Hand-over after the visit to the inspection company

They patrol pipelines and flood banks, and build their own vehicles, masts and ground stations. They want a fixed-wing reconnaissance aircraft, unmanned, that takes off and lands vertically, because their sites have no strip. They would take 40 a year and do their own repairs.

What they asked for:
- Take-off mass up to 30 kg, span up to 3.6 m.
- Taken apart for the road, its largest piece fits a van space 2.2 m long, 1.3 m wide and 0.9 m high. Two people put it together without tools.
- 1.5 kg of stabilised camera payload, its housing included, that turns all the way round and looks from the horizon to straight down. Their three camera modules are fixed: each 34 mm wide, with bodies 34, 30 and 20 mm high, the longest 78 mm with its lens.
- Three hours on patrol at 90 km/h, plus two minutes of hover per flight. Their trucks carry petrol and a charger.
- Touchdown at up to 1 m/s, on stubble 70 mm high.
- Structure and everything aboard good for 5 g.
- Light rain, 0 to 45 °C, aircraft left standing in the sun.
- One button on the outside that stops every propeller.
- A failed lift drive must be changeable on site with hand tools.

Cost aim: 28,000 euros to build, without the camera modules, and no more than 30,000 euros of tooling in all. They will not pay for tooling that needs hundreds of aircraft to earn itself back.

On our side it is the usual light-aircraft works: machining, sheet and tube work, welding, woodworking, composites, plastics, painting and electronics assembly, with outside suppliers for castings, mouldings, printed parts, springs and surface treatment.

The designer's answer:

**Three hours, and a vertical start**

I start with energy. At 26 kg and a lift-to-drag ratio of 10, drag is 25.5 N. At 25 m/s that is 640 W of thrust power, or 1.06 kW at a propeller of 60% efficiency. With 0.2 kW for a generator I need about 1.27 kW. Three hours on batteries would take 3.8 kWh, some 19 kg at 200 Wh/kg, out of a 30 kg aircraft. So petrol does the patrol.

Hover is short and needs quick thrust control, which suits electric rotors. Tilting rotors would serve both phases, but they would put the long patrol back on the battery, or need shafts from the engine. I choose four fixed lift rotors and a separate petrol pusher, and accept the drag of the parked rotors.

Two booms carry the rotors, 515 mm either side of the middle and 1035 mm apart along each boom. The 22-inch discs then clear the wing's trailing edge by about 22 mm. The 18-inch pusher turns between the rear rotors with some 30 mm to spare; how far flexing booms and rubber mounts close these gaps is still to be calculated. The booms run on to an inverted V tail, which ties them together and needs only two control surfaces.

The wing is 3.2 m in span with about 0.9 m² of area. At a maximum lift coefficient of 1.3 it stalls near 19 m/s, which leaves a fair margin at 25. It breaks at 562 mm, just outboard of the booms, so rotor thrust does not cross the field joints.

**What the skins are made of**

A moulded carbon sandwich would be lighter. But nine large skins and shells need moulds and many hours of lay-up each, and the cost aim rules that out at 40 a year. The 30 kg limit leaves room for something cheaper. The pod and wing skins are vacuum-formed ABS, 1.8 and 1.2 mm thick, trimmed on a router. Plywood frames and ribs are laser cut, and spruce stringers keep the thin skin in shape. Forming wants open shapes, so the pod splits down its middle and the wing skins split at the leading edge.

Hollow and sculpted pieces such as motor pods, tail, ailerons and wing tips are sintered PA12, which needs no tooling but does need holes to let the powder out. The main and outer spars, joiners and booms are aluminium tube, sawn to length.

At 5 g each half wing lifts 637 N, about 0.65 m outboard of the pod's bolts: 415 N·m. The 30 x 2 spar has a section modulus of 1155 mm³, so it sees 360 MPa before any relief from the booms' weight. That calls for 7075-T6, at about 500 MPa yield. A tubular joiner slides into this spar, a rear pin stops twist, and a sprung plate drops into a grooved pin. Pushing a tab up frees the wing.

The booms are 44 x 1 in 6061-T6. Full thrust of 105 N acts 449 mm ahead of the cable hole, which gives about 56 MPa there. At the rear pod's neck, thrust and an assumed 40 N of tail load make 38 N·m, or 14 MPa in the 2 mm PA12 wall.

**Lift drives**

Hover asks 64 N from each rotor. The motors give 105 N, 1.65 times the weight in all; on a sagging pack I expect about 1.45. I estimate the hover torque at 1.95 N·m against 1.8 continuous and 3.2 peak, so hover is a timed condition. Two 6S packs in series hold 444 Wh; two minutes at 5 kW, a quarter above the 90 A expected, use 167.

Each motor stands on a turned aluminium cup with its speed controller underneath, in the open air. Thrust presses the cup's flange up against the pod, so the four M3 screws need not carry it. The whole drive comes out downward on its lead.

**Pusher and controls**

A bought 35 cc two-stroke rated at 3 N m drives the pusher directly. At 8000 rpm that is 2.5 kW, twice the patrol's need. It stands on four rubber mounts behind a plywood firewall. The carburettor breathes in a recess that is shut toward the pod, so drips stay outside. The tank is rotation-moulded HDPE and holds nearly 4 litres; I count on 3.2.

Ailerons and tail surfaces use the same thin servo, 0.6 N·m rated. Even if the full 17 N of dynamic pressure at 25 m/s acted on an aileron, at a third of its 80 mm chord, it would ask 0.45 N·m. The tail surfaces ask under 0.1. One hinge rib locates each aileron and both ends have room, because 430 mm of nylon grows about 1.7 mm over 40 °C.

**Camera ball**

Stacked, the three modules reach 68 mm from the centre at their farthest corner. A 150 mm ball with a 1.6 mm wall leaves 5 mm. Geared drives would bring backlash into the line of sight, so both axes are direct. Reaching 120°/s in 0.1 s asks about 0.09 N·m in pan and 0.05 in tilt, against 0.25 and 0.1 rated. The tilt axis runs on two 6803 bearings, pan on a 6804 and a 6805. A slip ring gives endless pan, a gyro beside the cameras holds the line of sight, and four soft buffers keep the engine out of the picture.

**Landing**

Two bent arches of 7075 plate, 6.35 mm thick, are springs and legs in one. A rear leg has a stiffness of about 13 N/mm, so 1 m/s on all four feet brings about 300 N to each rear foot while the rotors still carry the weight. That is 61 N·m at the pad's edge. If all of it reaches the bolt row, where two holes leave 21 mm of width, the stress is about 430 MPa. It is close enough to yield that I want a drop test. If the rear feet touch first and take all 13 J, each sees up to 410 N and the bolt row 590 MPa, past yield. The front feet alone would bring their own bolt row to about yield too, so both arches must first grow wider there. Metal sleeves take the bolts' preload, so no plastic creeps under it.

**Wiring, assembly, service**

The lift packs feed a fused contactor, then a 60 A fuse and a 4 mm² pair for each drive. Blind-mate plugs join the leads at the wing root and the booms. The stop button opens the contactor and cuts the ignition together. It sits on top of the left wing's tip, and its nut is bonded in, so it unscrews from outside. Its four cores share the wing's lead with those of servo and lamp. That fills the eight poles at the wing's break, and with rotors and tail 15 of the 16 signal poles at the root.

Frames and floors are bonded up first, with the tank strapped in, and the shell halves close round them. Engine, camera ball and electronics tray follow, then centre wing, booms, tail and outer wings. The hatch has one screw with a finger grip, slides 17 mm forward and lifts off over the packs. The tank stays in for the pod's life, which keeps its bay closed but leaves their own repairs open: they must be asked, or the bay needs a hatch.

**Against the brief**

- Mass: met, 26 kg with 3.2 litres of petrol. Span: met, 3.2 m.
- Van: met, about 1.93 x 1.14 x 0.75 m with the outer wings off and the rotors turned along the booms.
- Rigging without tools: met. The outer wings latch by hand, and the hatch's screw, which with a slot would need a coin, has a fixed grip 15 mm long and 9 mm high. Even square to the air it adds less than 0.1 N of drag.
- Modules: met, with 5 mm to spare. Payload: not shown; the ball's parts and their modules, taken as 300 g, have to be added up against 1.5 kg. View: met in movement, with endless pan and tilt from 20° up to 100° down. Looking aft, the arches cross the picture; whether that hides too much is a question for them.
- Three hours: to be tested. 2.4 kg of petrol at 0.76 kg/h gives nearly 3.2 h, which is thin; the tank has room for more.
- Two minutes of hover: energy met; motor heating to be tested, at 8% over continuous torque.
- Touchdown at 1 m/s: to be tested, once both arches are wider. Stubble: met in a level touchdown, where the ball, 106 mm up on unloaded legs, keeps about 80 at full spring; 2° nose-down uses up the 10 to spare, so the arches must be taller before that is tested.
- 5 g: to be tested. The main spar holds by calculation; bonded joints, skins and the mountings of everything aboard are unproven.
- Rain and heat: to be tested. The hatch has a seal and gutter and each bay behind the camera a drain, but the gap round the camera yoke stays open, facing down. How hot skins and lift packs get in the sun must be worked out.
- Stop button: met. On the nose, a hand going for it would pass between the front rotors' discs, which are 471 mm apart. On the left wing's tip it is 1011 mm from the nearest rotor's axis; less the 279 mm blade, that leaves 0.73 m. But a contact lost in the plugs at the wing's root or break stops propellers in flight too; how they stand the engine's shaking is to be tested. This hazard remains until the stop's cores are doubled, which takes plugs with more poles.
- Lift drive change: met, two screws at the rotor, four at the mount and a plug.
- Cost: not costed. Formed skins, sintered shells, laser-cut plywood and sawn tube serve it. Quotes are needed for the build against 28,000 euros, and for forming tools and tank mould against 30,000.

design.py (build123d, millimetres) builds the pieces and their assembly, and ends with product, the parts list, where each made piece names the folder of its shop programs. Its other words: bodies: what moves as one, the first standing still; joins: how the copies of a body hold; joints: a tree, each at 0 in the pose drawn; stops: copies that meet at the end of a range; loops: pins that close a linkage; springs: their two ends; cables: drawn only; order: each copy with the way it comes from, and how far; show: about six seconds of the product at work; yearly: how many are made in a year; spec: the ratings, loads, sizes and flows of such a product; drives: what moves each axis; tools: tool points with their payload; balances: it walks, flies, swims or balances. Part 1 of 5:

FILE: design.py
"""Hybrid VTOL reconnaissance aircraft: four electric lift rotors on two booms, a petrol pusher, an inverted V tail and a camera ball.
x runs along the left wing, y aft from the nose, z up from the feet."""

import math
from bisect import bisect
from collections import defaultdict
from contextlib import contextmanager
from functools import cache
from itertools import accumulate

from build123d import *


GLUE = 0.15  # bond line
PLY, THICK_PLY, HEAVY_PLY = 3, 4, 6  # birch plywood
THIN_WALL = 1  # of small tubes
PLATE = 3.04  # aluminium sheet
CLEAR = {2: 2.2, 2.5: 2.9, 3: 3.4, 4: 4.5, 5: 5.5, 6: 6.6}  # clearance holes for screws
WASHERS, WAVE_WASHER = {4: (9, 4.3, 0.8), 5: (10, 5.3, 1), 6: (12, 6.4, 1.6)}, 0.5  # ISO 7089: outside, bore, thickness; DIN 137 pressed flat
PILOT = {2.2: 1.7, 2.9: 2.3}  # holes for thread-forming screws
SLEEVE_D, SLEEVE_BORE, SLEEVE_FLANGE = 8, 5.3, (12, 2)  # metal sleeves take the preload of the wing, boom and arch bolts
ANCHOR_FLANGE, ANCHOR_LENGTH = (13, 2.5), 8  # their nuts: across flats and thickness; the body below it
LIFT_PLUG_D, LIFT_PLUG_TAIL, LIFT_PLUG_NOSE, LIFT_PLUG_FLAT = 20, 18, (16, 8), 1  # blind-mate connectors of the lift harness
LIFT_SOCKET_LENGTHS, LIFT_PLUG_LENGTHS, LIFT_PLUG_GAP = (10, 16), (6, 10), 0.2  # body and tail

# Pod. Rows: y, half width, bottom, top, height of the widest line, fullness above and below it.
POD = [(0, 0, 328, 328, 328, 2, 2), (10, 35, 314, 348, 328, 2, 2), (28, 53, 301, 370, 328, 2, 2), (60, 68, 285, 396, 328, 2.05, 2.3),
       (110, 82, 268, 421, 328, 2.15, 2.8), (160, 92, 257, 439, 328, 2.3, 3.4), (240, 103, 250, 457, 328, 2.4, 4.2), (350, 112, 247, 471, 330, 2.6, 4.8),
       (470, 116, 247, 477, 335, 3, 5), (610, 112, 247, 473, 340, 3.7, 5), (720, 105, 247, 461, 340, 4.6, 5), (860, 93, 247, 441, 338, 5, 5), (1010, 78, 247, 418, 335, 5, 5)]
POD_LENGTH, POD_WALL = 1000, 1.8
POD_DRAFT = 2  # on belly and back, from the joint of the halves
SPLIT, SKIN_SPLIT = 0.08, 0.1  # half of the bond line between two formed halves
SEAT_GAP, PAD_GAP = 0.3, 0.2  # room for paint and the spread of a formed wall, under the wing and under the belly
LINING, LINER = POD_WALL + GLUE, 2  # depth of what is bonded inside the shell, and its thickness
HATCH_Z, HATCH_CORNER_Y, HATCH_SLOPE, HATCH_RADIUS, HATCH_GAP = 351, 397, 37, 230, 0.6
HATCH_HALF = 113  # to a small flat on each flank, which it lies on to be trimmed
HATCH_SCREW_Y, HATCH_SCREW_HEAD, HATCH_SCREW_LENGTH, HATCH_SCREW_GRIP = 36, 20, 9, (15, 3, 9)  # grip: length, thickness, height
HOOP_Y, HOOP_FOOT, HOOP_DEPTH, HATCH_SLIDE = 356, (93, 103), 20, 17
HATCH_LIP, HATCH_LIP_JOINT_Y = (6, 8, 1.5), 340  # lap on the shell, width under the hatch, wall
HATCH_LIP_ROUND = 0.5  # on the two edges where the seam's slope runs out across the pod's back
HATCH_SEAL, HATCH_SEAL_GAP = (6, 3), 2  # foam tape: width and thickness; what it is squeezed to
HATCH_TONGUE, HATCH_TONGUE_Y = (40, 2.5), (516, 536, 552)  # width and thickness; front, step and tip
DECK_END_Y, SADDLE_GAP = 655, 0.3
SADDLE_END, SADDLE_END_SIZE = (0, 914, 427), (120, 56, 27)  # cut from above under the wing, where the saddle would leave a feather edge
BUTTON, SOCKET, FITTING_THREAD = (48, 331), (131, 331), 12  # y and z on the nose: a button on its right, a socket on each side
FITTING_SEATS = {"Stop button": (0, 0.6), "Ground socket": (0.15, 0.2)}  # how far a flat flange and a flat nut stand off the curved shell
PORT, PORT_SIZE, PORT_FLOOR_X = (93, 315), (52, 22, 7), 61
PORT_NIPPLE_X = 50
PITOT_D, PITOT_WALL, PITOT_LENGTH = 4, 0.5, 40
PANEL, PANEL_SIZE, PANEL_SCREWS = (805, 292), (270, 60, 10), ((684, 303), (926, 303))
PANEL_LEDGE, PANEL_LEDGE_ENDS = (5, 12, 8), (22, 2)  # width behind the panel, lap on the shell, depth of its rib; ahead of the opening, short of the rear frame
ANTENNA_Y, ANTENNA_FOOT_Z, ANTENNA_TOP_Z = 579, 476, 682
ANTENNA_SEAT_Z, ANTENNA_SHELF = 462, 6
NOSE_FRAME_Y, FRONT_FRAME_Y, WING_FRAME_Y, REAR_FRAME_Y, SILL_Y = 142, 328, 600, 880, 40  # front faces
FIREWALL_Y = POD_LENGTH - 11
FLOOR_Z, FLOOR_HALF, SILL_Z = 266, 75, 344  # undersides
FLOOR_RAIL = 16  # height of the rails that stiffen the floors
KEEL, DRAINS, DRAIN_D = (24, 1.5), (440, 580, 860, 896, 972), 5  # the strip that laps the belly's seam; a drain in each bay
TAB, BATTERY_TABS, TANK_TABS, DECK_TABS = 16, 22, 47, 45  # width of a tab, and its place from the middle
TRAY_POSTS = [(s * x, y) for s in (1, -1) for x, y in ((52, 126), (70, 318))]
STANDOFF = 10
PACK, PACK_Y, STRAP_Y, STRAP = (68, 175, 56), FRONT_FRAME_Y + THICK_PLY, 420, (25, 1.2)  # 6S 10 Ah
BAY_END_Y, BATTERY_STOP, BATTERY_PAD = 518, (100, 10), 13  # the foam pad takes packs from 173 to 180 long
TANK, TANK_Y, TANK_WALL, TANK_STRAP_Y = (140, 240, 132), 728, 2.4, 770
FUSE_BLOCK, FUSE_BLOCK_Y, MOTOR_LEAD, PACK_LEAD = (84, 60, 22), 550, 4, 6.5  # leads of 4 and 10 mm2
ROOT_SOCKET_Z, PLUG_CARRIER = 417, (88, 64, 2.5)  # the centre wing plugs into the wing frame; its carrier: width, length, wall
RADIO_AT, CONTACTOR_AT, UNIT_HOLES = (-76, 558), (74, 552), 36
TANK_Z, TANK_NECK, TANK_NECK_Y = FLOOR_Z + PLY + TANK[2] / 2, (28.4, 24, 10), 815  # the neck on top: outside, bore, height
BUNG_STUBS, BUNG_STUB_Z, BUNG_STUB_Y = {"feed": (5.6, -3.3), "filler": (0, 6.5), "vent": (-5.6, -3.3)}, 6, 16  # elbows round its screw, and where they end
FILLER_AT, VENT_AT = (-65, 328), (-47, 268)  # on the firewall, on the side away from the silencer
FIREWALL_LEADS = {"spark": (14, 400), "generator": (-62, 348)}
FRAME_LEADS = {"generator": (-84, 388), "throttle": (-84, 376), "ignition": (84, 388)}  # through the wing frame
AIR_BOX, AIR_BOX_WALL, AIR_BOX_FLANGE = (62, 276, 380, 39), 2, 5  # inside: width, floor, roof, depth ahead of the firewall
AIR_BOX_WAYS = {"Filter": (4, 368), "Lead": (6, 288)}
GROMMETS = {"Firewall": (12, 8, HEAVY_PLY, 13.8, 1.5), "Filter": (16, 12, THICK_PLY, 17.8, 1.5), "Lead": (6, 3.2, THICK_PLY, 7.8, 1.5), "Yoke": (11, 9, PLATE, 12.8, 1)}  # hole, bore, panel, flange and its thickness
LOOM_X, LOOM_Z, LOOM_PITCH, LOOM_GUIDE_Y = 77, 374, 4, (395, 470)  # the leads pass the battery bay in two columns a side
BACKUP_Y, BACKUP_PACK, AUTOPILOT, AUTOPILOT_PAD = 556, (74, 36, 32), (86, 46, 14), 5
UNIT_X, UNIT_Z = 41, 388  # power unit and ignition on the rear frame
GNSS_Y, AUTOPILOT_Y, POWER_BOARD_Y = 143, 197, 272
POWER_BOARD, GIMBAL_BOARD, BOARD_THICK, BOARD_MARGIN = (124, 88), (74, 44), 1.6, 4.5
POWER_SOCKETS = {"left boom": (38, 38), "left wing": (18, 38), "throttle": (0, 38), "right wing": (-18, 38), "right boom": (-38, 38), "radio": (-56, 24), "generator": (-56, -8), "right nose": (-56, -25),
                 "ignition": (56, 28), "contactor": (56, 18), "backup": (56, -6), "left nose": (56, -24), "gimbal": (-42, -38), "autopilot supply": (-28, -38), "autopilot": (-6, -38)}
GIMBAL_SOCKETS = {"pan motor": (2, -14), "pan encoder": (19, -17), "slip ring": (-17, -17), "supply": (-19, 17.5), "video": (18, 18)}

# Landing arches
ARCHES = ((502, 36), (926, 32))
ARCH_THICK, ARCH_TOP_Z, ARCH_FLAT, ARCH_RADIUS, ARCH_END_Z, ARCH_END_WIDTH = 6.35, 243.5, 76, 189, 5, 22
ARCH_CHAMFER = 0.4  # breaks the cut edges of both sides
TRACK = ARCH_FLAT + ARCH_RADIUS + ARCH_THICK / 2  # from the middle
ARCH_NUT_Z, ARCH_BLOCK, ARCH_BLOCK_X = 260.5, 38, (90, 67)  # the blocks inside the pod: seat of their nuts, length, half widths
ARCH_WEB, ARCH_BEAM_Z = 6, 276  # the front block's cheeks and the rear block's beams; top of the beams
ARCH_BOLTS = [(x, y) for x in (-45, 45) for y in (-8, 8)]
FOOT_HEIGHT, FOOT_SCREW_Z, SOLE = 30, 22, (24, 38, 2)

# Wing: y counts from the trailing edge, z from the chord
WING = Pos(0, 942, 429) * Rot(-3.3, 0, 0)
WING_FOIL = (0.13, 0.02, 1.3)  # thickness, camber, half of the trailing edge
ROOT_CHORD, TIP_CHORD, BREAK_X, TIP_X, BREAK_GAP = 326, 236, 562, 1400, 0.4
SKIN = 1.2
TIP = [(1400, 0, 0, 236, 0, 0, 0.13), (1440, 0, 3, 231, 2, 1, 0.115), (1485, 1, 10, 224, 5, 2.8, 0.09), (1530, 4, 19, 212, 11, 4.8, 0.07),  # x, trailing edge, z, chord, cant, twist, thickness
       (1562, 12, 35, 150, 32, 6, 0.07), (1582, 25, 72, 94, 62, 2, 0.085), (1596, 38, 122, 58, 76, 0, 0.09)]
TIP_WALLS = (1.8, 1.9, 1.8, 2.5)  # at the first sections
TIP_CROP, TIP_CROP_SLOPE = 2, 30  # the winglet ends in a blunt face: its depth under the last section, and its fall inboard
STOP_BUTTON, STOP_SEAT = (1420, -150, 20), (21, 3.5, 6)  # on top of the left tip; its flat seat: diameter, depth down to the nut, whole depth
SPAR, SPAR_D, SPAR_WALL = (-212, 3.6), 30, 2  # y and z
JOINER_D, JOINER_WALL, JOINER_X, JOINER_PLAY = 26, 1.9, (362, 823), 0.1
OUTER_SPAR_D, OUTER_SPAR_X = 22, (715, 1240)
TWIST_PIN, TWIST_PIN_D, TWIST_PIN_X, TWIST_TUBE = (-70, 4.3), 8, 527, (10, 0.9)
POWER_WAY, SIGNAL_WAY, POWER_WAY_D, SIGNAL_WAY_D, WAY_X = (-285, 3), (-135, 6), 24, 18, 28
CENTRE_RIBS, LATCH_RIB_X, BOLT_RIB = (0, 185, 295, 405), 539.5, 24
OUTER_RIBS = {"root": BREAK_X + BREAK_GAP, "pin": 602, "inner": 715, "aileron": 819.5, "inner hinge": 945, "servo": 1111, "outer hinge": 1225.5, "tip": 1384.5}  # inboard faces
RIB_TAIL, REAR_SPAR_Y = -22, -96
STRINGER, NOSE_DOWELS = (3, 5), {False: 9, True: 6}
CENTRE_STRINGERS = [(share, side) for side, last in ((1, 0.14), (-1, 0.11)) for share in (0.81, 0.71, 0.585, 0.465, 0.355, 0.26, last)]  # share of the chord from the trailing edge, and skin
OUTER_STRINGERS = {"Long": ("tip", ((0.6, 1), (0.45, 1), (0.45, -1))), "Middle": ("inner hinge", ((0.79, 1), (0.79, -1), (0.6, -1))), "Short": ("aileron", ((0.19, 1), (0.13, -1)))}  # with the rib that they end in
HINGE, HINGE_WIRE, AILERON_NOSE, COVE_Y, AILERON_X, HORN_X, HORN_RIB = (-80, 4.5), 3, 11, -86.5, (825, 1380), 1071, 6
AILERON_BAY, AILERON_NOTCHES = (OUTER_RIBS["aileron"] + PLY, OUTER_RIBS["tip"]), (4.6, 9)  # the inner hinge rib locates the aileron; the other notch and both ends let it grow
AILERON_DOWEL = (24, -1.3)
ROUTER_BIT = 3.175
LAMP, STRIP, STRIP_SHIFT, STRIP_GAP = (1370, -192), (44, 7, 2.2), 5.5, 0.19
STRIP_LAND = 3  # the width that it is glued by
LATCH, LATCH_X, LATCH_PIN_D, LATCH_NECK_D, LATCH_TRAVEL = (-172, 0), 541.4, 8, 5.4, 2
LATCH_PLAY, LATCH_SHANK_D = (0.9, 1.2), 6  # in the groove, inboard and outboard of the plate; the shank ends in a shoulder on the root rib
LATCH_HEAD, LATCH_TAB, LATCH_CURL = (19, 16), (14, 45), (24.5, 34)  # width and height; width and drop; radius and angle
LATCH_DROP, LATCH_PEG = (LATCH_PIN_D - LATCH_NECK_D) / 2, (3, 5)  # how deep the plate lies in the groove; the peg for its spring
LATCH_SPRING, LATCH_SPRING_FREE = (5, 0.6, 11), 14  # outside, wire, fitted length; free length
PLUG_D = 14

# Booms: the origin lies on the boom's axis under the front rotor
BOOM_X, BOOM_D, BOOM_WALL, TAIL_BOOM_D = 515, 44, 1, 35
BOOMS = Pos(0, 208, 415) * Rot(-1.7, 0, 0)
ROTOR_SPACING, NECK_Y, SPIGOT = 1035, 125, 35
MOTOR_POD = [(-81, 0, 9, 9, 9, 2, 2), (-72, 24.5, -6, 26, 9, 2.2, 2.3), (-54, 42, -17, 37.5, 9, 2.6, 3), (-30, 53, -21.5, 41.5, 9, 3, 3.9), (0, 56, -22, 42, 9, 3.2, 4.3),
             (30, 52.5, -22, 42, 8.6, 3.05, 3.9), (58, 40.5, -22, 38, 6.4, 2.6, 3), (82, 28.5, -22, 29, 3, 2.25, 2.35), (104, 23.2, -22, 23.4, 0.6, 2.05, 2.07), (NECK_Y, 22, -22, 22, 0, 2, 2)]
MOTOR_POD_WALL, TAIL_SOCKET = 2, (-92, -47)
MOTOR_POD_SECTIONS = 60  # the skin keeps its full wall into the neck, which carries the rotor and the tail
MOUNT_D, MOUNT_Z, MOUNT_FLANGE, MOUNT_HOLE, MOUNT_CIRCLE = 98, -21, 2, 80, 89
MOUNT_CUP, MOUNT_FLOOR, MOUNT_VENTS = (76, 72), 3, (52, 16, 14)  # outside and bore; floor; circle, vents, middle hole
MOTOR_Z, MOTOR_D, MOTOR_HEIGHT, MOTOR_HUB, MOTOR_CIRCLE, ROTOR_SCREWS = -4, 78, 50, (22, 8), 40, 14
ESC, ESC_EAR, ESC_VENT, ESC_SOCKET_Y = (66, 13), 4, 20, 20  # the speed controller lies under the motor, in the open cup
MOTOR_PLUG, MOTOR_PLUG_SLOT, MOTOR_PLUG_Z, SHROUD = (16, 14, 8), (22, 10), -13.5, 1.2
BOOM_KEY_D = 8  # half-round keys clock the pods and the tail boom
WING_BOLTS, WING_BOLT_X, BOLT_SEAT_Z, BOLT_FOOT_Z = (485, 635), 70, 38, 20  # the seat of a sleeve's flange, and its foot
BOOM_WAY_Y, BOOM_WAY_D, BOOM_PLUG = 449, 22, (16, 22, 7)  # plug: length, bore, place of its thread
BOOM_PEG_D, BOOM_PEG_LENGTH, BOOM_PEG_Z = 4, 8, 17  # pegs in the boom's wall stop and clock the plugs, and locate the pylon
BOOM_SLEEVE_Z, BOOM_SOCKET_Z = 17, 29  # the pylon lines the boom's cable hole down to here; the mouth of the wing's socket
PYLON = [(408, 0, 20, 20, 20, 2, 2), (418, 12, 6, 36, 14, 2.4, 2), (440, 18.5, 0, 50, 10, 3.5, 2), (520, 19.4, 0, 52, 9, 4, 2), (690, 19.4, 0, 46, 9, 4, 2), (745, 15, 0, 35, 11, 3, 2), (785, 4, 10, 23, 16, 2, 2)]
PYLON_HEM = [(410, 21), (420, 19), (430, 15.8), (440, 13.8), (500, 12.6), (695, 12.6), (720, 14.6), (745, 17.4), (765, 20.6), (780, 21.6)]  # y and z: its skirt ends on the boom in a land 1 wide or more
ROTOR = [(7, 18, 0.34, 0), (24, 22, 0.24, 8), (50, 39, 0.12, 19), (85, 50, 0.09, 19), (130, 46, 0.08, 13), (180, 38, 0.08, 9.5), (230, 28, 0.08, 7.5), (264, 18, 0.08, 6.5), (279.4, 6, 0.1, 6)]  # radius, chord, thickness, angle
ROTOR_HUB, ROTOR_CONE = (24, 7), 0.5
PARKED = {(1, 0): -27, (1, 1): 8, (-1, 0): 90, (-1, 1): 90}

# Tail: the origin lies between the booms' axes at the trailing edge
TAIL = BOOMS * Pos(0, 1630, 0)
TAIL_FOIL, TAIL_CHORD, TAIL_WALL = (0.12, 0, 0.6), 145, 1.2
TAIL_HEIGHT, TAIL_CORNER_X, TAIL_SLOPE, TAIL_TOP_RADIUS, TAIL_ROOT_RADIUS = 370, 140, 40, 60, 70
TAIL_SPLIT, TAIL_PRINT_TURN = 365, 15  # joint down the panel
TAIL_CELLS = ((-145, -123), (-119.5, -49))
TAIL_RIB, TAIL_DRAINS = 8, (-131, -70, -40)  # the rib at the apex, and its holes for the powder
FIN = [(-3, 145), (-30, 143), (-50, 132), (-64, 108), (-72, 72), (-75, 36)]  # z and chord
BULLET_Y, TAIL_SCREW_Y = (-152, 16), -170
RUDDER_SPAN, RUDDER_CHORD, RUDDER_NOSE, RUDDER_WIRE, TAIL_SERVO_Y = (15, 345), 40, 5.3, 2, -100
RUDDER_PLAY, RUDDER_LAND = 1, 4  # at each end; length of each of its three bearings
APEX_JOINER, APEX_JOINER_Y = (12, 120), -98
APEX_SCREWS, APEX_SCREW_X = ((-56, -14.5), (-12, -10)), 7  # y and z; their seat
APEX_LUG = (5.5, 3)  # the panel's lug for each: thickness, and margin round the screw
APEX_FAIRING = [(-104, 0, -8, -8, -8, 2, 2), (-92, 8, -15, -2, -6, 2, 2.2), (-60, 12, -21, 0, -4, 2, 2.6), (-20, 12, -20, 0, -3, 2, 2.6), (6, 8, -15, 0, -4, 2, 2.4)]

# Servos and links: x along the servo's shaft, from the face of its case
SERVO_CASE, SERVO_LUGS, ARM, ARM_X, LINK_X = (-36, 0, -8, 22, -5, 5), ((-18, -12), (-18, 26)), 20, (2, 4.5), 7
HORN_THICK, HORN_TANG = 3, (4, 19, -1)  # the tang: from, to, top
AILERON_ROD, SHORT_ROD, THROTTLE_ROD, LINK_REACH, LINK_END = 100, 60, 45, 10, 16  # between the balls; from a ball to the rod's end, and to the end of its eye
COVER, COVER_THICK, COVER_SCREWS = (-52, 36, -20, 34), 1.2, [(x, y) for x in (-48, 32) for y in (-15, 29)]
BLISTER = [(-27, 0, 0, 0, 0, 2, 2), (-22, 8, -9, 4, 0, 2, 2.4), (-14, 11.5, -16, 6, 0, 2, 3), (0, 12.5, -18, 6, 0, 2, 3), (25, 12.5, -18, 6, 0, 2, 3), (44, 10.5, -16.8, 6, 0, 2, 3)]
WING_COVER_SEAT, TAIL_COVER_SEAT, WING_COVER_TILT = 16.2, 8.9, 2

# Engine
CRANK_Z, ENGINE_BUFFERS, ENGINE_BOLTS, PUSHER_Y = 342, 46, 27, 1174
ENGINE_BUFFER, GIMBAL_BUFFER = (20, 20, 6, 18), (15, 15, 4, 10)  # diameter, height, thread, stud
ENGINE = Pos(0, FIREWALL_Y + HEAVY_PLY + ENGINE_BUFFER[1] + PLATE, CRANK_Z)
CYLINDER_Y, THROTTLE_Y, THROTTLE_X = 44, -34, 16
CARBURETTOR, FUEL_NIPPLE, AIR_FILTER = (-16, 10, -42, 13), (-7, -26, 17.5), (36, 20, 20)  # from and to in x, front, half height; outside, length, neck
BRACKET_SCREWS = ((-7, -42), (7, -42))  # the throttle servo rides on the engine plate
PUSHER = [(12, 28, 0.6, 40), (36, 29, 0.38, 40), (65, 37, 0.2, 32), (100, 42, 0.14, 22), (135, 40, 0.12, 17), (170, 34, 0.11, 13.5), (200, 26, 0.1, 11.5), (218, 18, 0.1, 10.5), (228.6, 7, 0.12, 10)]
PUSHER_HUB, PUSHER_STUB, PUSHER_PINS = (48, 24), 41, (4, 30, 8)  # two drive pins: diameter, circle, length

# Camera ball: the origin is its centre
BALL_Y, BALL_R, BALL_HALF, BALL_WALL = 237, 75, 44.5, 1.6
GIMBAL = Pos(0, BALL_Y, 181)
YOKE_R, YOKE_TOP, YOKE_WALL, YOKE_SLOT, YOKE_ARCH = 76, 87, 1.5, 45.5, 18
COLLAR_BORE, COLLAR_D, COLLAR_Z = 160, 165, 248.5
FACE_HALF, FACE_SWEEP, FACE_DIP, FACE_INSIDE = 36, 31, 5.5, 67.5
WINDOWS, RANGE_WINDOW, GLASS = {"thermal": (0, 38), "day": (-39, 54)}, (25, 15, 8.5), 2  # elevation and diameter; the same and the offset of each eye
CAMERA_WIDTH, CAMERAS = 34, {"day": (-37, 34, -28, 38), "thermal": (0, 30, -30, 8), "range": (30, 20, -42, 5)}  # z, height, front, back
CAMERA_SCREW_Y = -23
GYRO, GYRO_Z, GYRO_SCREWS, GYRO_SEAT_X = (16, 7, 2), -36, 11, CAMERA_WIDTH / 2 + 6  # can, height, ears; on the right of the cameras' carrier
TRIM_WEIGHT, TRIM_D = (50, 26), 25  # y and z; it balances the cameras about the tilt axis
TILT_RANGE, TILT_PEG, TILT_OVERRUN = (-20, 100), (35, 6, 5), 3  # peg: radius, diameter, height
TRUNNION_X, TRUNNION_FLANGE, TRUNNION_CIRCLE, TRUNNION_BORE = 39.5, (36, 2.5), 28, 10
YOKE_ARM_X, YOKE_ARM, YOKE_ARM_SCREWS, YOKE_COVER_SCREWS = 46, (7, 28, 45), 8, 49.5  # thickness, neck, eye
LIP, TILT_STATOR_Z, TILT_RING_Z = 1.5, 10.5, 8.5  # from the arm's inner face
PAN = GIMBAL * Pos(0, 0, YOKE_TOP + PLATE)  # the pan shaft's lower end
PAN_BORE, PAN_SHAFT_CIRCLE, PAN_FLANGE, PAN_CIRCLE = 13, 19, 76, 66
PAN_LOW_Z, PAN_STATOR_Z, PAN_HIGH_Z, PAN_CAP_Z, PAN_RING_Z, PAN_HAT_Z = 3.5, 16, 30, 33, 40, 51
HAT_SCREW_R, GIMBAL_BUFFERS, GIMBAL_BOARD_Y = 22, 48, 63
GIMBAL_DECK_Z = PAN.position.Z + PAN_CAP_Z - GIMBAL_BUFFER[1] - THICK_PLY
BEARINGS = {"6803": (17, 19.9, 26, 5), "6804": (20, 23.8, 32, 7), "6805": (25, 28.8, 37, 7)}  # bore, inner ring, outside, width
PRESS = 0.01  # a bearing's seat is so much under its outer ring, M7; its journal is at size, j5, and shoulders locate it
PAN_MOTOR, TILT_MOTOR, STACK = (50, 35, 26, 16), (40, 25.5, 17, 15.2), 8  # outside, air gap, bore, length over the windings


# ---------------------------------------------------------------- shapes that many pieces share

def slab(x0, x1, y0, y1, z0, z1):
    return Solid.make_box(abs(x1 - x0), abs(y1 - y0), abs(z1 - z0), Plane((min(x0, x1), min(y0, y1), min(z0, z1))))


def rod(a, b, d):
    way = Vector(b) - Vector(a)
    return Solid.make_cylinder(d / 2, way.length, Plane(origin=a, z_dir=way))


def post(x, y, z0, z1, d):
    return rod((x, y, z0), (x, y, z1), d)


def remove(*tools):
    add(list(tools), mode=Mode.SUBTRACT)


def half_section(points):
    """The section of a round piece from (diameter, z) points, to revolve about z."""
    return Face(Wire.make_polygon([(d / 2, 0, z) for d, z in points]))


def ring_of(diameter, count, start=0):
    return [(diameter / 2 * math.cos(a), diameter / 2 * math.sin(a)) for a in (math.radians(start + 360 * k / count) for k in range(count))]


def square_of(half):
    return [(x, y) for x in (-half, half) for y in (-half, half)]


def mirrored(piece, about=Plane.YZ):
    with BuildPart() as other:
        add(mirror(piece, about, mode=Mode.PRIVATE))
    return other.part


def other_side(place, plane="x"):
    """The mirror image of a place, for a piece that is mirrored or symmetric across its own x, y or z."""
    frame, flip = Plane(place), lambda v: Vector(-v.X, v.Y, v.Z)
    return Plane(origin=flip(frame.origin), x_dir=flip(frame.x_dir) * (-1 if plane == "x" else 1), z_dir=flip(frame.z_dir) * (-1 if plane == "z" else 1)).location


def tube(d, wall, length):
    with BuildPart() as length_of_tube:
        with BuildSketch():
            Circle(d / 2)
            if wall:
                Circle(d / 2 - wall, mode=Mode.SUBTRACT)
        extrude(amount=length)
    return length_of_tube.part


def flatted(d, z0, z1, play=0):
    """A round body of a lift connector, keyed by a flat toward -y."""
    return post(0, 0, z0, z1, d + play).cut(slab(-d, d, -d, LIFT_PLUG_FLAT - (d + play) / 2, z0 - 1, z1 + 1))


def anchor_seat(through):
    """What an anchor nut and its bolt's sleeve take out of a block: the flange lies above z = 0."""
    with BuildSketch() as pocket:
        RegularPolygon(ANCHOR_FLANGE[0] / 2 + GLUE, 6, major_radius=False)
    return Solid.extrude(pocket.sketch.face(), (0, 0, 8)), post(0, 0, -through, 0, SLEEVE_D + GLUE)


def make_anchor_nut():
    flats, thick = ANCHOR_FLANGE
    with BuildPart() as nut:
        with BuildSketch():
            RegularPolygon(flats / 2, 6, major_radius=False)
        extrude(amount=thick)
        revolve(half_section([(0, 0), (0, -ANCHOR_LENGTH), (SLEEVE_D - 0.6, -ANCHOR_LENGTH), (SLEEVE_D, 0.3 - ANCHOR_LENGTH), (SLEEVE_D, 0)]), Axis.Z)
        remove(post(0, 0, -ANCHOR_LENGTH, thick, 5))
    return nut.part


def wing_sleeve_section():
    (flange, thick), foot = SLEEVE_FLANGE, BOLT_FOOT_Z - BOLT_SEAT_Z
    return [(SLEEVE_BORE, foot), (SLEEVE_D - 0.6, foot), (SLEEVE_D, foot + 0.3), (SLEEVE_D, 0), (flange, 0), (flange, thick), (SLEEVE_BORE, thick)]


def make_wing_sleeve():
    with BuildPart() as sleeve:
        revolve(half_section(wing_sleeve_section()), Axis.Z)
    return sleeve.part


def arch_sleeve_section():
    top = ARCH_NUT_Z - ANCHOR_LENGTH - ARCH_TOP_Z
    return [(SLEEVE_BORE, 0), (SLEEVE_D, 0), (SLEEVE_D, top - 0.3), (SLEEVE_D - 0.6, top), (SLEEVE_BORE, top)]


def make_arch_sleeve():
    with BuildPart() as sleeve:
        revolve(half_section(arch_sleeve_section()), Axis.Z)
    return sleeve.part


def eased(xs, values, x):
    """The value at x on a smooth curve that never overshoots the given ones."""
    def slope(i):
        p, q = ((values[j + 1] - values[j]) / (xs[j + 1] - xs[j]) for j in (max(i - 1, 0), min(i, len(xs) - 2)))
        return 2 * p * q / (p + q) if p * q > 0 else 0
    k = min(max(bisect(xs, x) - 1, 0), len(xs) - 2)
    h = xs[k + 1] - xs[k]
    t = (x - xs[k]) / h
    return (1 + 2 * t) * (1 - t) ** 2 * values[k] + t * (1 - t) ** 2 * h * slope(k) + t * t * (3 - 2 * t) * values[k + 1] + t * t * (t - 1) * h * slope(k + 1)


def row_at(rows, y, inset=0):
    """The row of a round-nosed body at y, or of the surface that lies inset inside it."""
    if not inset:
        roots = [math.sqrt(r[0] - rows[0][0]) for r in rows]
        return (y, *(eased(roots, [r[i] for r in rows], math.sqrt(max(y - rows[0][0], 0))) for i in range(1, 7)))
    near = [(row_at(rows, y + inset * math.sin(a)), inset * math.cos(a)) for a in (math.radians(k) for k in range(-88, 89, 4))]
    return (y, min(r[1] - w for r, w in near), max(r[2] + w for r, w in near), min(r[3] - w for r, w in near), *row_at(rows, y)[4:])


def section(row, steps=20, draft=0):
    y, half, bottom, top, mid, *powers = row
    edges = []
    for high, power in zip((top - mid, bottom - mid), powers):
        turns = [k * math.pi / 400 for k in range(401)]
        keel = math.copysign(half * math.tan(math.radians(draft)) * min(power - 2, 1), high)
        oval = [(math.copysign(abs(math.cos(t)) ** (2 / power), math.cos(t)), round(math.sin(t), 12) ** (2 / power)) for t in turns]
        fine = [Vector(half * u, y, mid + (high - keel) * v + keel * (1 - abs(u))) for u, v in oval]
        run = [0, *accumulate((b - a).length for a, b in zip(fine, fine[1:]))]
        spots = [(bisect(run, s := run[-1] * k / steps) - 1, s) for k in range(1, steps)]
        points = [fine[0], *(fine[i] + (fine[i + 1] - fine[i]) * ((s - run[i]) / (run[i + 1] - run[i])) for i, s in spots), fine[-1]]
        ways = [Vector(0, 0, math.copysign(run[-1] / steps, way * high)) for way in (1, -1)]
        edges.append(Edge.make_spline(points, ways, parameters=list(range(steps + 1)), scale=False))
    return Wire(edges)


def hull(rows, inset=0, count=18, steps=12, past=0, draft=0):
    """A smooth solid along y with a round nose and a square end."""
    nose, end = rows[0][0] + inset, rows[-1][0] + past
    return Solid.make_loft([section(row_at(rows, nose + (end - nose) * ((k + 0.6) / (count + 0.6)) ** 2, inset), steps, draft) for k in range(count + 1)])


def foil_point(chord, root, side, shape):
    """A point of a four-digit aerofoil, at root squared of the chord behind the leading edge; the trailing edge is the origin."""
    (thickness, camber, edge), u = shape, root * root
    half = 5 * thickness * chord * (0.2969 * root - 0.126 * u - 0.3516 * u ** 2 + 0.2843 * u ** 3 - 0.1036 * u ** 4) + edge * u
    return Vector(0, chord * (u - 1), 4 * camber * chord * u * (1 - u) + side * half)


def foil_curve(chord, side, inset=0, shape=WING_FOIL, upto=1):
    roots = [upto * (k / 18) ** 1.4 for k in range(19)]
    points = [Vector(0, inset - chord, 0)]
    for root in roots[1:]:
        point = foil_point(chord, root, side, shape)
        way = (foil_point(chord, root + 1e-6, side, shape) - point).normalized()
        points.append(point + (Vector(0, way.Z, -way.Y) if root < upto else Vector(0, 0, -1 / way.Y)) * (inset * side))
    return Edge.make_spline(points, parameters=roots)


def foil(chord, inset=0, shape=WING_FOIL, upto=1):
    upper, lower = (foil_curve(chord, side, inset, shape, upto) for side in (1, -1))
    return Wire([upper, Edge.make_line(upper @ 1, lower @ 1), lower])


# ---------------------------------------------------------------- pod

@cache
def pod_body(inset=0):
    return hull(POD, inset, count=24, steps=16, past=inset, draft=POD_DRAFT)


def pod_shell(outer, inner, within):
    """The part of the layer between two depths under the pod's surface that lies within a solid."""
    return pod_body(outer).intersect(within).solids()[0].cut(pod_body(inner))


def flank_x(y, z, inset=0):
    _, half, bottom, top, mid, above, below = row_at(POD, y, inset)
    high, power = (top - mid, above) if z > mid else (bottom - mid, below)
    return half * (1 - ((z - mid) / high) ** power) ** (1 / power)


def flank(y, z):
    """The left side's surface at y and z, with its normal pointing out."""
    normal = Vector(1, flank_x(y - 0.5, z) - flank_x(y + 0.5, z), flank_x(y, z - 0.5) - flank_x(y, z + 0.5))
    return Plane(origin=(flank_x(y, z), y, z), x_dir=normal.cross(Vector(0, 0, 1)), z_dir=normal)


def crown(y):
    return Plane(origin=(0, y, row_at(POD, y)[3]), x_dir=(1, 0, 0), z_dir=(0, row_at(POD, y - 0.5)[3] - row_at(POD, y + 0.5)[3], 1))


def across(outline, x0=-130, x1=130):
    """A solid from an outline in the side view."""
    return Solid.extrude(Pos(x0, 0, 0) * outline, (x1 - x0, 0, 0))


def side_window(centre, size, grow=0):
    with BuildSketch(Plane.YZ) as window:
        with Locations(centre):
            RectangleRounded(size[0] + 2 * grow, size[1] + 2 * grow, size[2] + grow)
    return window.sketch.face()


def hatch_outline(inset=0):
    slope, z = math.radians(HATCH_SLOPE), HATCH_Z + inset
    corner = HATCH_CORNER_Y - inset * math.tan(slope / 2)
    with BuildSketch(Plane.YZ) as outline:
        Polygon((-20, z), (corner, z), (corner + (520 - z) / math.tan(slope), 520), (-20, 520), align=None)
        fillet(outline.vertices().group_by(Axis.Y)[0].sort_by(Axis.X)[-1], HATCH_RADIUS - inset)
    return outline.sketch.face()


def saddle_outline():
    """What the wing takes out of the pod, and all above it behind the deck."""
    upto = math.sqrt(1 - (WING.position.Y - DECK_END_Y) / ROOT_CHORD)
    upper, lower = foil_curve(ROOT_CHORD, 1, -SADDLE_GAP, upto=upto), foil_curve(ROOT_CHORD, -1, -SADDLE_GAP)
    rim = Wire.make_polygon([lower @ 1, lower @ 1 + Vector(0, 45, 3.6), (0, 45, 90), (0, (upper @ 1).Y, 90), upper @ 1], close=False)
    return WING * Face(Wire([upper, lower, *rim.edges()]))


def saddle_end():
    with BuildSketch() as outline:
        RectangleRounded(*SADDLE_END_SIZE)
    return outline.sketch.face()


def pod_holes():
    """The drilled holes of the left half: where each starts, its way in, its diameter and its depth."""
    fittings = [(flank(*SOCKET).origin, -flank(*SOCKET).z_dir, FITTING_THREAD + 0.2, 6)]
    bolts = [(Vector(x, arch + y, row_at(POD, arch)[2]), Vector(0, 0, 1), SLEEVE_D + 0.2, 6) for arch, _ in ARCHES for x, y in ARCH_BOLTS if x > 0]
    drains = [(Vector(0, y, row_at(POD, y)[2]), Vector(0, 0, 1), DRAIN_D, 6) for y in DRAINS]
    return [*fittings, *bolts, *drains, (Vector(0, 0, POD[0][4]), Vector(0, 1, 0), PITOT_D + 0.1, 6), (crown(ANTENNA_Y).origin, Vector(0, 0, -1), 11, 6)]


@cache
def make_left_shell():
    with BuildPart() as shell:
        add(pod_shell(0, POD_WALL, slab(SPLIT, 130, -10, POD_LENGTH, 200, 520)))
        remove(across(hatch_outline()), across(saddle_outline()), across(side_window(PORT, PORT_SIZE)))
        remove(post(0, BALL_Y, 230, 285, COLLAR_D + 2 * GLUE), Pos(SADDLE_END) * Solid.extrude(Pos(0, 0, -8) * saddle_end(), (0, 0, 16)))
        remove(*(rod(at - way * 3, at + way * depth, d) for at, way, d, depth in pod_holes()))
    return shell.part


def make_right_shell():
    with BuildPart() as shell:
        add(mirrored(make_left_shell()))
        remove(other_side(flank(*BUTTON).location) * post(0, 0, -6, 3, FITTING_THREAD + 0.2))
        remove(across(side_window(PANEL, PANEL_SIZE)))
        remove(Pos(0, 0, -1) * across(side_window(PANEL, PANEL_SIZE), -130, -40) - pod_body(0.2))  # the opening's knife edge on the bilge is broken
    return shell.part


def make_hatch():
    with BuildPart() as hatch:
        add(pod_shell(0, POD_WALL, across(hatch_outline(HATCH_GAP), -HATCH_HALF, HATCH_HALF)))
        remove(crown(HATCH_SCREW_Y) * post(0, 0, -5, 3, CLEAR[4]))
    return hatch.part


def hatch_band(outer, inner):
    """What lies between two distances from the hatch's seam, in the side view."""
    return across(hatch_outline(outer)).cut(across(hatch_outline(inner)))


def hatch_lip(y0, y1):  # bonded under the shell's edge; its step is a gutter outside the seal
    (lap, width, wall), seat = HATCH_LIP, POD_WALL + HATCH_SEAL_GAP
    with BuildPart() as lip:
        add(pod_shell(LINING, seat + wall, hatch_band(-lap, width).intersect(slab(-130, 130, y0, y1, SILL_Z + PLY, 500)).solids()[0]))
        remove(across(hatch_outline(-1)).cut(pod_body(seat)))
    return lip.part


def make_front_lip():
    return hatch_lip(0, HATCH_LIP_JOINT_Y - GLUE)


def make_rear_lip():
    with BuildPart() as lip:
        add(hatch_lip(HATCH_LIP_JOINT_Y, WING_FRAME_Y))
        over_the_back = lip.edges().filter_by(lambda edge: abs(edge.center().X) < 1).sort_by(lambda edge: edge.center().Y)
        fillet([over_the_back[0], over_the_back[-1]], HATCH_LIP_ROUND)
    return lip.part


def make_hatch_seal():  # stuck round the hatch's rim, and drawn at its free thickness
    width, thick = HATCH_SEAL
    with BuildPart() as seal:
        add(pod_shell(POD_WALL, POD_WALL + thick, hatch_band(HATCH_LIP[1] - width - 0.5, HATCH_LIP[1] - 0.5)))
    return seal.part


def make_hatch_tongue():  # hooks under the lip
    (width, thick), (front, step_y, tip), hook = HATCH_TONGUE, HATCH_TONGUE_Y, POD_WALL + HATCH_SEAL_GAP + HATCH_LIP[2] + 0.2
    with BuildPart() as tongue:
        add(pod_shell(LINING, hook + thick, slab(-width / 2, width / 2, front, tip, 455, 490)))
        remove(slab(-width, width, step_y, tip + 1, 455, 490).cut(pod_body(hook)))
        remove(Pos(0, tip, row_at(POD, tip)[3] - hook - 1.4) * Rot(-15, 0, 0) * slab(-width, width, -10, 2, 0, 5))  # lead-in
    return tongue.part


def keel(y0, y1, top=256):
    """A strip that laps the belly's seam on the inside."""
    width, thick = KEEL
    return pod_shell(LINING, LINING + thick, slab(-width / 2, width / 2, y0 + GLUE, y1 - GLUE, 230, top))


def drain_holes(y0, y1):
    """Notches that let the belly drain past the strip."""
    return [slab(-KEEL[0], 3, y - DRAIN_D / 2, y + DRAIN_D / 2, 240, 256) for y in DRAINS if y0 < y < y1]


def make_keel_strip():
    with BuildPart() as strip:
        add(keel(WING_FRAME_Y + THICK_PLY, REAR_FRAME_Y))
        remove(*drain_holes(WING_FRAME_Y, REAR_FRAME_Y))
    return strip.part


def hatch_screw_section():
    head, length = HATCH_SCREW_HEAD, HATCH_SCREW_LENGTH
    return [(0, -length), (3, -length), (4, 0.5 - length), (4, -1.6), (3, -1.6), (3, 0), (head, 0), (head, 0.6), (head - 4, 1.6), (0, 1.6)]


def make_hatch_screw():
    width, thick, high = HATCH_SCREW_GRIP
    with BuildPart() as screw:
        revolve(half_section(hatch_screw_section()), Axis.Z)
        with BuildSketch(Plane.XY.offset(1.6)):  # finger grip
            SlotOverall(width, thick)
        extrude(amount=high)
        chamfer(screw.faces().sort_by(Axis.Z)[-1].edges(), 0.5)
    return screw.part


def make_latch_post():
    seat, top = crown(HATCH_SCREW_Y), SILL_Z + PLY
    with BuildPart() as latch_post:
        add(seat * post(0, 0, -46, -POD_WALL - 0.3, 10))
        add(slab(-14, 14, 48, 76, top, top + 3))
        remove(slab(-20, 20, 0, 100, top - 20, top))
        remove(seat * post(0, 0, -POD_WALL - 8.3, 0, 5))
    return latch_post.part


def make_left_port():
    """The recess in the nose, with the static port in its floor."""
    floor = PORT_FLOOR_X
    with BuildPart() as port:
        add(pod_body().intersect(across(side_window(PORT, PORT_SIZE, -0.1), floor - 2, 130)).solids()[0])
        add(pod_shell(LINING, LINING + LINER, across(side_window(PORT, PORT_SIZE, 5), floor - 6, 130)))
        add([rod((floor - 6, *PORT), (floor, *PORT), 9), rod((PORT_NIPPLE_X, *PORT), (floor, *PORT), 3.4)])  # nipple for the hose
        pocket = across(side_window(PORT, PORT_SIZE, -1.3), floor, 130)
        remove(pocket.fillet(3, pocket.faces().sort_by(Axis.X)[0].edges()))
        remove(rod((floor - 4, *PORT), (floor + 1, *PORT), 6), rod((PORT_NIPPLE_X, *PORT), (floor, *PORT), 1.5))
    return port.part


def make_right_port():
    return mirrored(make_left_port())


def panel_screw(y, z):
    return other_side(flank(y, z).location) * Pos(0, 0, -0.4)


def make_side_panel():
    with BuildPart() as panel:
        add(pod_shell(0, POD_WALL, across(side_window(PANEL, PANEL_SIZE, -0.5), -130, -40)))
        for at in PANEL_SCREWS:
            remove(panel_screw(*at) * post(0, 0, -4, 2, CLEAR[3]), panel_screw(*at) * post(0, 0, 0, 2, 6.5))
    return panel.part


def panel_lug(at, way):  # bonded behind an end of the opening
    seat = panel_screw(*at)
    with BuildPart() as lug:
        add(pod_shell(LINING, LINING + 3, across(side_window((at[0] + way * 12, at[1]), (44, 30, 8)), -130, -40)))
        add(seat * post(0, 0, -9, -LINING - 0.2, 9))
        remove(seat * post(0, 0, -10, 0, 4))
    return lug.part


def make_front_panel_lug():  # its ribbed ledge stiffens the opening's upper edge as far as the rear frame, and backs the panel
    (behind, lap, rib), edge = PANEL_LEDGE, PANEL[1] + PANEL_SIZE[1] / 2
    y0, y1 = PANEL[0] - PANEL_SIZE[0] / 2 - PANEL_LEDGE_ENDS[0], REAR_FRAME_Y - PANEL_LEDGE_ENDS[1]
    with BuildPart() as lug:
        add(panel_lug(PANEL_SCREWS[0], -1))
        add(pod_shell(LINING, LINING + LINER, slab(-130, -40, y0, y1, edge - behind, edge + lap)))
        add(pod_shell(LINING + LINER / 2, LINING + rib, slab(-130, -40, y0, y1, edge, edge + LINER)))
    return lug.part


def make_rear_panel_lug():
    return panel_lug(PANEL_SCREWS[1], 1)


def make_pitot_block():
    z = POD[0][4]
    with BuildPart() as block:
        add(pod_body(LINING).intersect(slab(-14, 14, 0, 16, z - 7, z + 7)).solids()[0])
        add(keel(0, NOSE_FRAME_Y, z - 5))
        remove(rod((0, 0, z), (0, 16, z), PITOT_D + 0.1))
    return block.part


def make_collar():
    with BuildPart() as collar:
        add(pod_shell(LINING, LINING + LINER, post(0, BALL_Y, 230, 272, COLLAR_D + 14)))
        add(post(0, BALL_Y, COLLAR_Z - 2, 272, COLLAR_D))
        remove(post(0, BALL_Y, 230, 280, COLLAR_BORE))
        add(rod((0, 100, COLLAR_Z + 500), (0, 400, COLLAR_Z + 500), 1000), mode=Mode.INTERSECT)  # the rim follows the belly's crown
    return collar.part


def frame_outline(y, thickness):
    """The inside of the pod for a frame whose front face stands at y, in the frame's own plane."""
    narrower = min(y, y + thickness, key=lambda at: row_at(POD, at)[1])
    return Rot(-90, 0, 0) * Pos(0, -narrower, 0) * pod_body(LINING).intersect(Face.make_rect(1200, 1200, Plane.XZ.offset(-narrower))).faces()[0]


def upright(y, thickness):
    return Plane.XZ.offset(-y - thickness).location


def opening(x0, x1, y0, y1, radius=0):
    with Locations(((x0 + x1) / 2, (y0 + y1) / 2)):
        if radius:
            RectangleRounded(abs(x1 - x0), abs(y1 - y0), radius, mode=Mode.SUBTRACT)
        else:
            Rectangle(abs(x1 - x0), abs(y1 - y0), mode=Mode.SUBTRACT)


def holes(d, *spots):
    with Locations(*spots):
        Circle(d / 2, mode=Mode.SUBTRACT)


def tab_slots(x, z, thickness):
    for side in (1, -1):
        opening(side * x - TAB / 2 - 0.1, side * x + TAB / 2 + 0.1, z - 0.1, z + thickness + 0.1)


def tabbed_board(half, y0, y1, tabs):
    with Locations((0, (y0 + y1) / 2)):
        Rectangle(2 * half, y1 - y0)
    with Locations(*((side * tabs, (y0 + y1) / 2) for side in (1, -1))):
        Rectangle(TAB, y1 - y0 + 2 * THICK_PLY)


def make_nose_frame():
    with BuildPart() as frame:
        with BuildSketch():
            add(frame_outline(NOSE_FRAME_Y, THICK_PLY))
            opening(-130, 130, SILL_Z, 520)
            opening(-66, 66, 300, 334, 10)
            holes(2 * DRAIN_D, (0, row_at(POD, NOSE_FRAME_Y, LINING)[2]))
            tab_slots(DECK_TABS, GIMBAL_DECK_Z, THICK_PLY)
        extrude(amount=THICK_PLY)
    return frame.part


def make_front_frame():
    with BuildPart() as frame:
        with BuildSketch():
            add(frame_outline(FRONT_FRAME_Y, THICK_PLY))
            opening(-130, 130, SILL_Z, 520)
            opening(-88, -8, 300, 332, 10)
            opening(8, 88, 300, 332, 10)
            holes(2 * DRAIN_D, (0, row_at(POD, FRONT_FRAME_Y, LINING)[2]))
            tab_slots(DECK_TABS, GIMBAL_DECK_Z, THICK_PLY)
            tab_slots(BATTERY_TABS, FLOOR_Z, PLY)
        extrude(amount=THICK_PLY)
    return frame.part


def make_wing_frame():  # closed: it parts the fuel bay from batteries and avionics
    with BuildPart() as frame:
        with BuildSketch():
            add(frame_outline(WING_FRAME_Y, THICK_PLY))
            for side in (1, -1):
                add(Pos(side * WAY_X, ROOT_SOCKET_Z) * flatted(LIFT_PLUG_TAIL, 0, 1, GLUE).faces().sort_by(Axis.Z)[0], mode=Mode.SUBTRACT)
            holes(GROMMETS["Lead"][0], *FRAME_LEADS.values())
            tab_slots(BATTERY_TABS, FLOOR_Z, PLY)
            tab_slots(TANK_TABS, FLOOR_Z, PLY)
        extrude(amount=THICK_PLY)
    return frame.part


def make_rear_frame():
    with BuildPart() as frame:
        with BuildSketch():
            add(frame_outline(REAR_FRAME_Y, THICK_PLY))
            opening(-130, 130, 423, 520)
            opening(-50, 20, 284, 318, 10)
            opening(-68, -32, 334, 356, 8)
            opening(38, 76, 300, 356, 8)
            opening(-11, 11, 411, 440, 3)  # the three hoses pass here
            holes(CLEAR[3], *((side * UNIT_X + dx, UNIT_Z) for side in (1, -1) for dx in (-UNIT_HOLES / 2, UNIT_HOLES / 2)))
            tab_slots(TANK_TABS, FLOOR_Z, PLY)
        extrude(amount=THICK_PLY)
    return frame.part


def air_box_outline(grow=0):
    width, floor, roof, _ = AIR_BOX
    with BuildSketch() as outline:
        with Locations((0, (floor + roof) / 2)):
            RectangleRounded(width + 2 * grow, roof - floor + 2 * grow, 6 + grow)
    return outline.sketch.face()


def make_firewall():  # the air box closes its opening
    with BuildPart() as firewall:
        with BuildSketch():
            add(frame_outline(FIREWALL_Y, HEAVY_PLY))
            add(air_box_outline(AIR_BOX_WALL + GLUE), mode=Mode.SUBTRACT)
            holes(CLEAR[6], *((x, CRANK_Z + z) for x, z in square_of(ENGINE_BUFFERS)))
            holes(GROMMETS["Firewall"][0], *FIREWALL_LEADS.values())
            holes(FITTING_THREAD + 0.2, VENT_AT, FILLER_AT)
        extrude(amount=HEAVY_PLY)
    return firewall.part


def make_air_box():  # a recess that is open aft only: the carburettor breathes and drips outside the pod
    depth = HEAVY_PLY + AIR_BOX[3]
    with BuildPart() as box:
        extrude(air_box_outline(AIR_BOX_WALL), amount=depth + AIR_BOX_WALL, dir=(0, 0, 1))
        extrude(Pos(0, 0, HEAVY_PLY) * air_box_outline(AIR_BOX_WALL + AIR_BOX_FLANGE), amount=AIR_BOX_WALL, dir=(0, 0, 1))
        add([post(*at, depth, depth + THICK_PLY, GROMMETS[kind][3] + 4) for kind, at in AIR_BOX_WAYS.items()])
        extrude(air_box_outline(), amount=depth, dir=(0, 0, 1), mode=Mode.SUBTRACT)
        remove(*(post(*at, depth, depth + THICK_PLY, GROMMETS[kind][0]) for kind, at in AIR_BOX_WAYS.items()))
    return box.part


def make_sill():  # longerons and equipment shelf in one
    level = Face.make_rect(300, WING_FRAME_Y - SILL_Y, Plane((0, (WING_FRAME_Y + SILL_Y) / 2, SILL_Z + PLY)))
    with BuildPart() as sill:
        with BuildSketch():
            add(Pos(0, 0, -SILL_Z - PLY) * pod_body(LINING).intersect(level).faces()[0])
            opening(-61, 61, 150, 322, 14)
            opening(-36, 36, 84, 134, 14)
            opening(-76, 76, PACK_Y - 1, BAY_END_Y, 4)
            for side in (1, -1):
                opening(side * (HOOP_FOOT[0] - 0.3), side * (HOOP_FOOT[1] + 0.3), HOOP_Y - HATCH_SLIDE - 1, HOOP_Y + PLY + 0.5)
            holes(CLEAR[3], *TRAY_POSTS, *((x, y + dy) for x, y in (RADIO_AT, CONTACTOR_AT, (0, FUSE_BLOCK_Y)) for dy in (-UNIT_HOLES / 2, UNIT_HOLES / 2)))
        extrude(amount=PLY)
    return sill.part

def make_hatch_hoop():  # its feet find slots in the sill
    inner, outer = HOOP_FOOT
    with BuildPart() as hoop:
        with BuildSketch():
            add(frame_outline(HOOP_Y, PLY))
            add(Rot(-90, 0, 0) * Face(section((0, *row_at(POD, HOOP_Y, HOOP_DEPTH)[1:]))), mode=Mode.SUBTRACT)
            opening(-130, 130, 200, SILL_Z - 3)
            opening(-inner, inner, 200, SILL_Z + PLY)
            for side in (1, -1):
                opening(side * outer, side * 130, 200, HATCH_Z + HATCH_LIP[1] + 6)
        extrude(amount=PLY)
    return hoop.part


def make_gimbal_deck():
    with BuildPart() as deck:
        with BuildSketch():
            tabbed_board(68, NOSE_FRAME_Y + THICK_PLY, FRONT_FRAME_Y, DECK_TABS)
            holes(PAN_FLANGE + 10, (0, BALL_Y))
            holes(CLEAR[4], *((x, BALL_Y + y) for x, y in square_of(GIMBAL_BUFFERS)))
        extrude(amount=THICK_PLY)
    return deck.part


def floor_board(y0, y1, tabs, strap_y, strap_x, vents):
    with BuildPart() as floor:
        with BuildSketch():
            tabbed_board(FLOOR_HALF, y0 + THICK_PLY, y1, tabs)
            for side in (1, -1):
                opening(side * strap_x, side * 100, strap_y - STRAP[0] / 2 - 0.5, strap_y + STRAP[0] / 2 + 0.5)
            for y in vents:
                opening(-40, 40, y - 18, y + 18, 14)
        extrude(amount=PLY)
    return floor.part


def make_battery_floor():
    with BuildPart() as floor:
        add(floor_board(FRONT_FRAME_Y, WING_FRAME_Y, BATTERY_TABS, STRAP_Y, PACK[0], (372, 456)))
        for y in (-BACKUP_PACK[1] / 2, BACKUP_PACK[1] / 2):  # for the backup pack's strap
            remove(slab(-STRAP[0] / 2 - 0.5, STRAP[0] / 2 + 0.5, BACKUP_Y + y, BACKUP_Y + y + math.copysign(3, y), 0, PLY))
    return floor.part


def make_tank_floor():
    return floor_board(WING_FRAME_Y, REAR_FRAME_Y, TANK_TABS, TANK_STRAP_Y, TANK[0] / 2 - 2, (660, 716, 820))


def floor_rail(y0, y1):
    with BuildPart() as rail:
        with BuildSketch():
            Rectangle(y1 - y0 - THICK_PLY, FLOOR_RAIL, align=(Align.MIN, Align.MIN))
        extrude(amount=PLY)
    return rail.part


def make_battery_rail():
    return floor_rail(FRONT_FRAME_Y, WING_FRAME_Y)


def make_tank_rail():
    return floor_rail(WING_FRAME_Y, REAR_FRAME_Y)


def make_loom_guide():  # about the lowest inner lead; the plugs pass its window end on
    foot, width, height = SILL_Z + PLY - LOOM_Z, LOOM_PITCH + 2.5, 4 * LOOM_PITCH + 2.5
    with BuildPart() as guide:
        with BuildSketch(Plane.XZ):
            Polygon((-4.5, -6), (1, -14), (1, foot), (width + 14, foot), (width + 3, height + 3), (-4.5, height + 3), align=None)
            opening(-2.5, width, -2.5, height, 2)
        extrude(amount=5, both=True)
    return guide.part


def battery_strip(width):
    with BuildPart() as strip:
        with BuildSketch():
            Rectangle(BATTERY_STOP[0], width, align=(Align.CENTER, Align.MIN))
        extrude(amount=HEAVY_PLY)
    return strip.part


def make_battery_stop():
    return battery_strip(BATTERY_STOP[1])


def make_battery_pad():  # drawn at its free width
    return battery_strip(BATTERY_PAD)


def board_holes(size):
    return [(x * (size[0] / 2 - BOARD_MARGIN), y * (size[1] / 2 - BOARD_MARGIN)) for x, y in square_of(1)]


def make_tray():
    with BuildPart() as tray:
        with BuildSketch() as outline:
            Polygon((-60, 116), (60, 116), (78, 230), (78, 326), (-78, 326), (-78, 230), align=None)
            fillet(outline.vertices(), 6)
            opening(-42, 42, POWER_BOARD_Y - 28, POWER_BOARD_Y + 28, 10)
            opening(-28, 28, 314, 340, 4)  # the camera ball's leads go down here
            holes(CLEAR[3], *TRAY_POSTS, *((x, POWER_BOARD_Y + y) for x, y in board_holes(POWER_BOARD)))
        extrude(amount=PLY)
    return tray.part


def circuit_board(size):
    with BuildPart() as board:
        with BuildSketch():
            RectangleRounded(*size, 3)
            holes(3.2, *board_holes(size))
        extrude(amount=BOARD_THICK)
    return board.part


def make_power_board():
    return circuit_board(POWER_BOARD)


def make_gimbal_board():
    return circuit_board(GIMBAL_BOARD)


def make_autopilot_pad():  # soft mount
    with BuildPart() as pad:
        with BuildSketch():
            RectangleRounded(76, 40, 4)
            opening(-26, 26, -9, 9, 4)
        extrude(amount=AUTOPILOT_PAD)
    return pad.part


def make_antenna_bracket():
    front, top, shelf = ANTENNA_Y - 10, ANTENNA_SEAT_Z, ANTENNA_SEAT_Z - ANTENNA_SHELF
    with BuildPart() as bracket:
        with BuildSketch(Plane.YZ):
            Polygon((front, top), (front, shelf), (WING_FRAME_Y - 4, top - 26), (WING_FRAME_Y, top - 26), (WING_FRAME_Y, top), align=None)
        extrude(amount=14, both=True)
        remove(slab(-11, 11, front, WING_FRAME_Y - 4, top - 26, shelf), post(0, ANTENNA_Y, shelf, top, 8.3))
    return bracket.part


def make_left_rail():  # the wing is bolted down on it
    y0, y1, x0, foot = DECK_END_Y + 12, REAR_FRAME_Y - 1, WING_BOLT_X - 10, BOLT_FOOT_Z - ANCHOR_LENGTH - ANCHOR_FLANGE[1]
    with BuildPart() as rail:
        add(BOOMS * slab(x0, 130, y0 - BOOMS.position.Y, y1 - BOOMS.position.Y - 2, foot - 8, 45))
        remove(BOOMS * slab(0, WING_BOLT_X + 11, 400, 700, -20, foot))
        for a, b in ((400, WING_BOLTS[0] - 10), (WING_BOLTS[0] + 10, WING_BOLTS[1] - 10), (WING_BOLTS[1] + 10, 700)):
            remove(BOOMS * slab(0, WING_BOLT_X + 11, a, b, -20, BOLT_FOOT_Z + 1))
        add(pod_body(LINING), mode=Mode.INTERSECT)
        remove(above_wing(0, 130))
        for y in WING_BOLTS:
            remove(*(BOOMS * Pos(WING_BOLT_X, y, BOLT_FOOT_Z - ANCHOR_LENGTH) * Rot(180, 0, 0) * cut for cut in anchor_seat(30)))
    return rail.part


def make_right_rail():
    return mirrored(make_left_rail())


def arch_block(y, half, top):  # joins the halves and takes the arch's bolts
    with BuildPart() as block:
        add(pod_body(LINING).intersect(slab(-half, half, y - ARCH_BLOCK / 2, y + ARCH_BLOCK / 2, 230, top)).solids()[0])
        remove(*(slab(-33, 33, y + way * 2, y + way * (ARCH_BLOCK / 2 - 4), ARCH_NUT_Z - 8, top) for way in (1, -1)))
        for x, dy in ARCH_BOLTS:
            remove(*(Pos(x, y + dy, ARCH_NUT_Z) * cut for cut in anchor_seat(30)))
    return block.part


def arch_pad(y, width):
    with BuildPart() as pad:
        with BuildSketch(Plane.XY.offset(ARCH_TOP_Z)):
            with Locations((0, y)):
                RectangleRounded(1.45 * row_at(POD, y)[1], width + 16, 5)
                holes(SLEEVE_D + GLUE, *ARCH_BOLTS)
        extrude(amount=12)
        remove(Pos(0, 0, -PAD_GAP) * pod_body())
    return pad.part


def make_front_arch_block():  # a frame under the battery floor, with cheeks up the rails and the shell to the sill
    (y, _), bay = ARCHES[0], (FRONT_FRAME_Y + THICK_PLY, WING_FRAME_Y)
    with BuildPart() as frame:
        add(arch_block(y, ARCH_BLOCK_X[0], FLOOR_Z))
        for side in (1, -1):
            beside = lambda length: slab(side * (FLOOR_HALF + GLUE), side * 130, y - length / 2, y + length / 2, 230, SILL_Z)
            add(pod_body(LINING).intersect(beside(ARCH_WEB)).solids()[0])
            remove(*(rod((side * 93, y - ARCH_WEB, z), (side * 93, y + ARCH_WEB, z), 20) for z in (296, 324)))
            add(pod_shell(LINING, LINING + LINER, beside(ARCH_BLOCK - 8)))
        add([keel(bay[0], y - ARCH_BLOCK / 2 + 1), keel(y + ARCH_BLOCK / 2 - 1, bay[1])])
        remove(*drain_holes(*bay))
    return frame.part


def make_rear_arch_block():  # two beams carry it between the rear frame and the firewall
    (y, _), half, bay = ARCHES[1], ARCH_BLOCK_X[1], (REAR_FRAME_Y + THICK_PLY, FIREWALL_Y)
    with BuildPart() as frame:
        add(arch_block(y, half, FLOOR_Z))
        for side in (1, -1):
            add(pod_body(LINING).intersect(slab(side * (half - ARCH_WEB), side * half, bay[0] + GLUE, bay[1] - GLUE, 230, ARCH_BEAM_Z)).solids()[0])
        add([keel(bay[0], y - ARCH_BLOCK / 2 + 1), keel(y + ARCH_BLOCK / 2 - 1, bay[1])])
        remove(*drain_holes(*bay))
    return frame.part
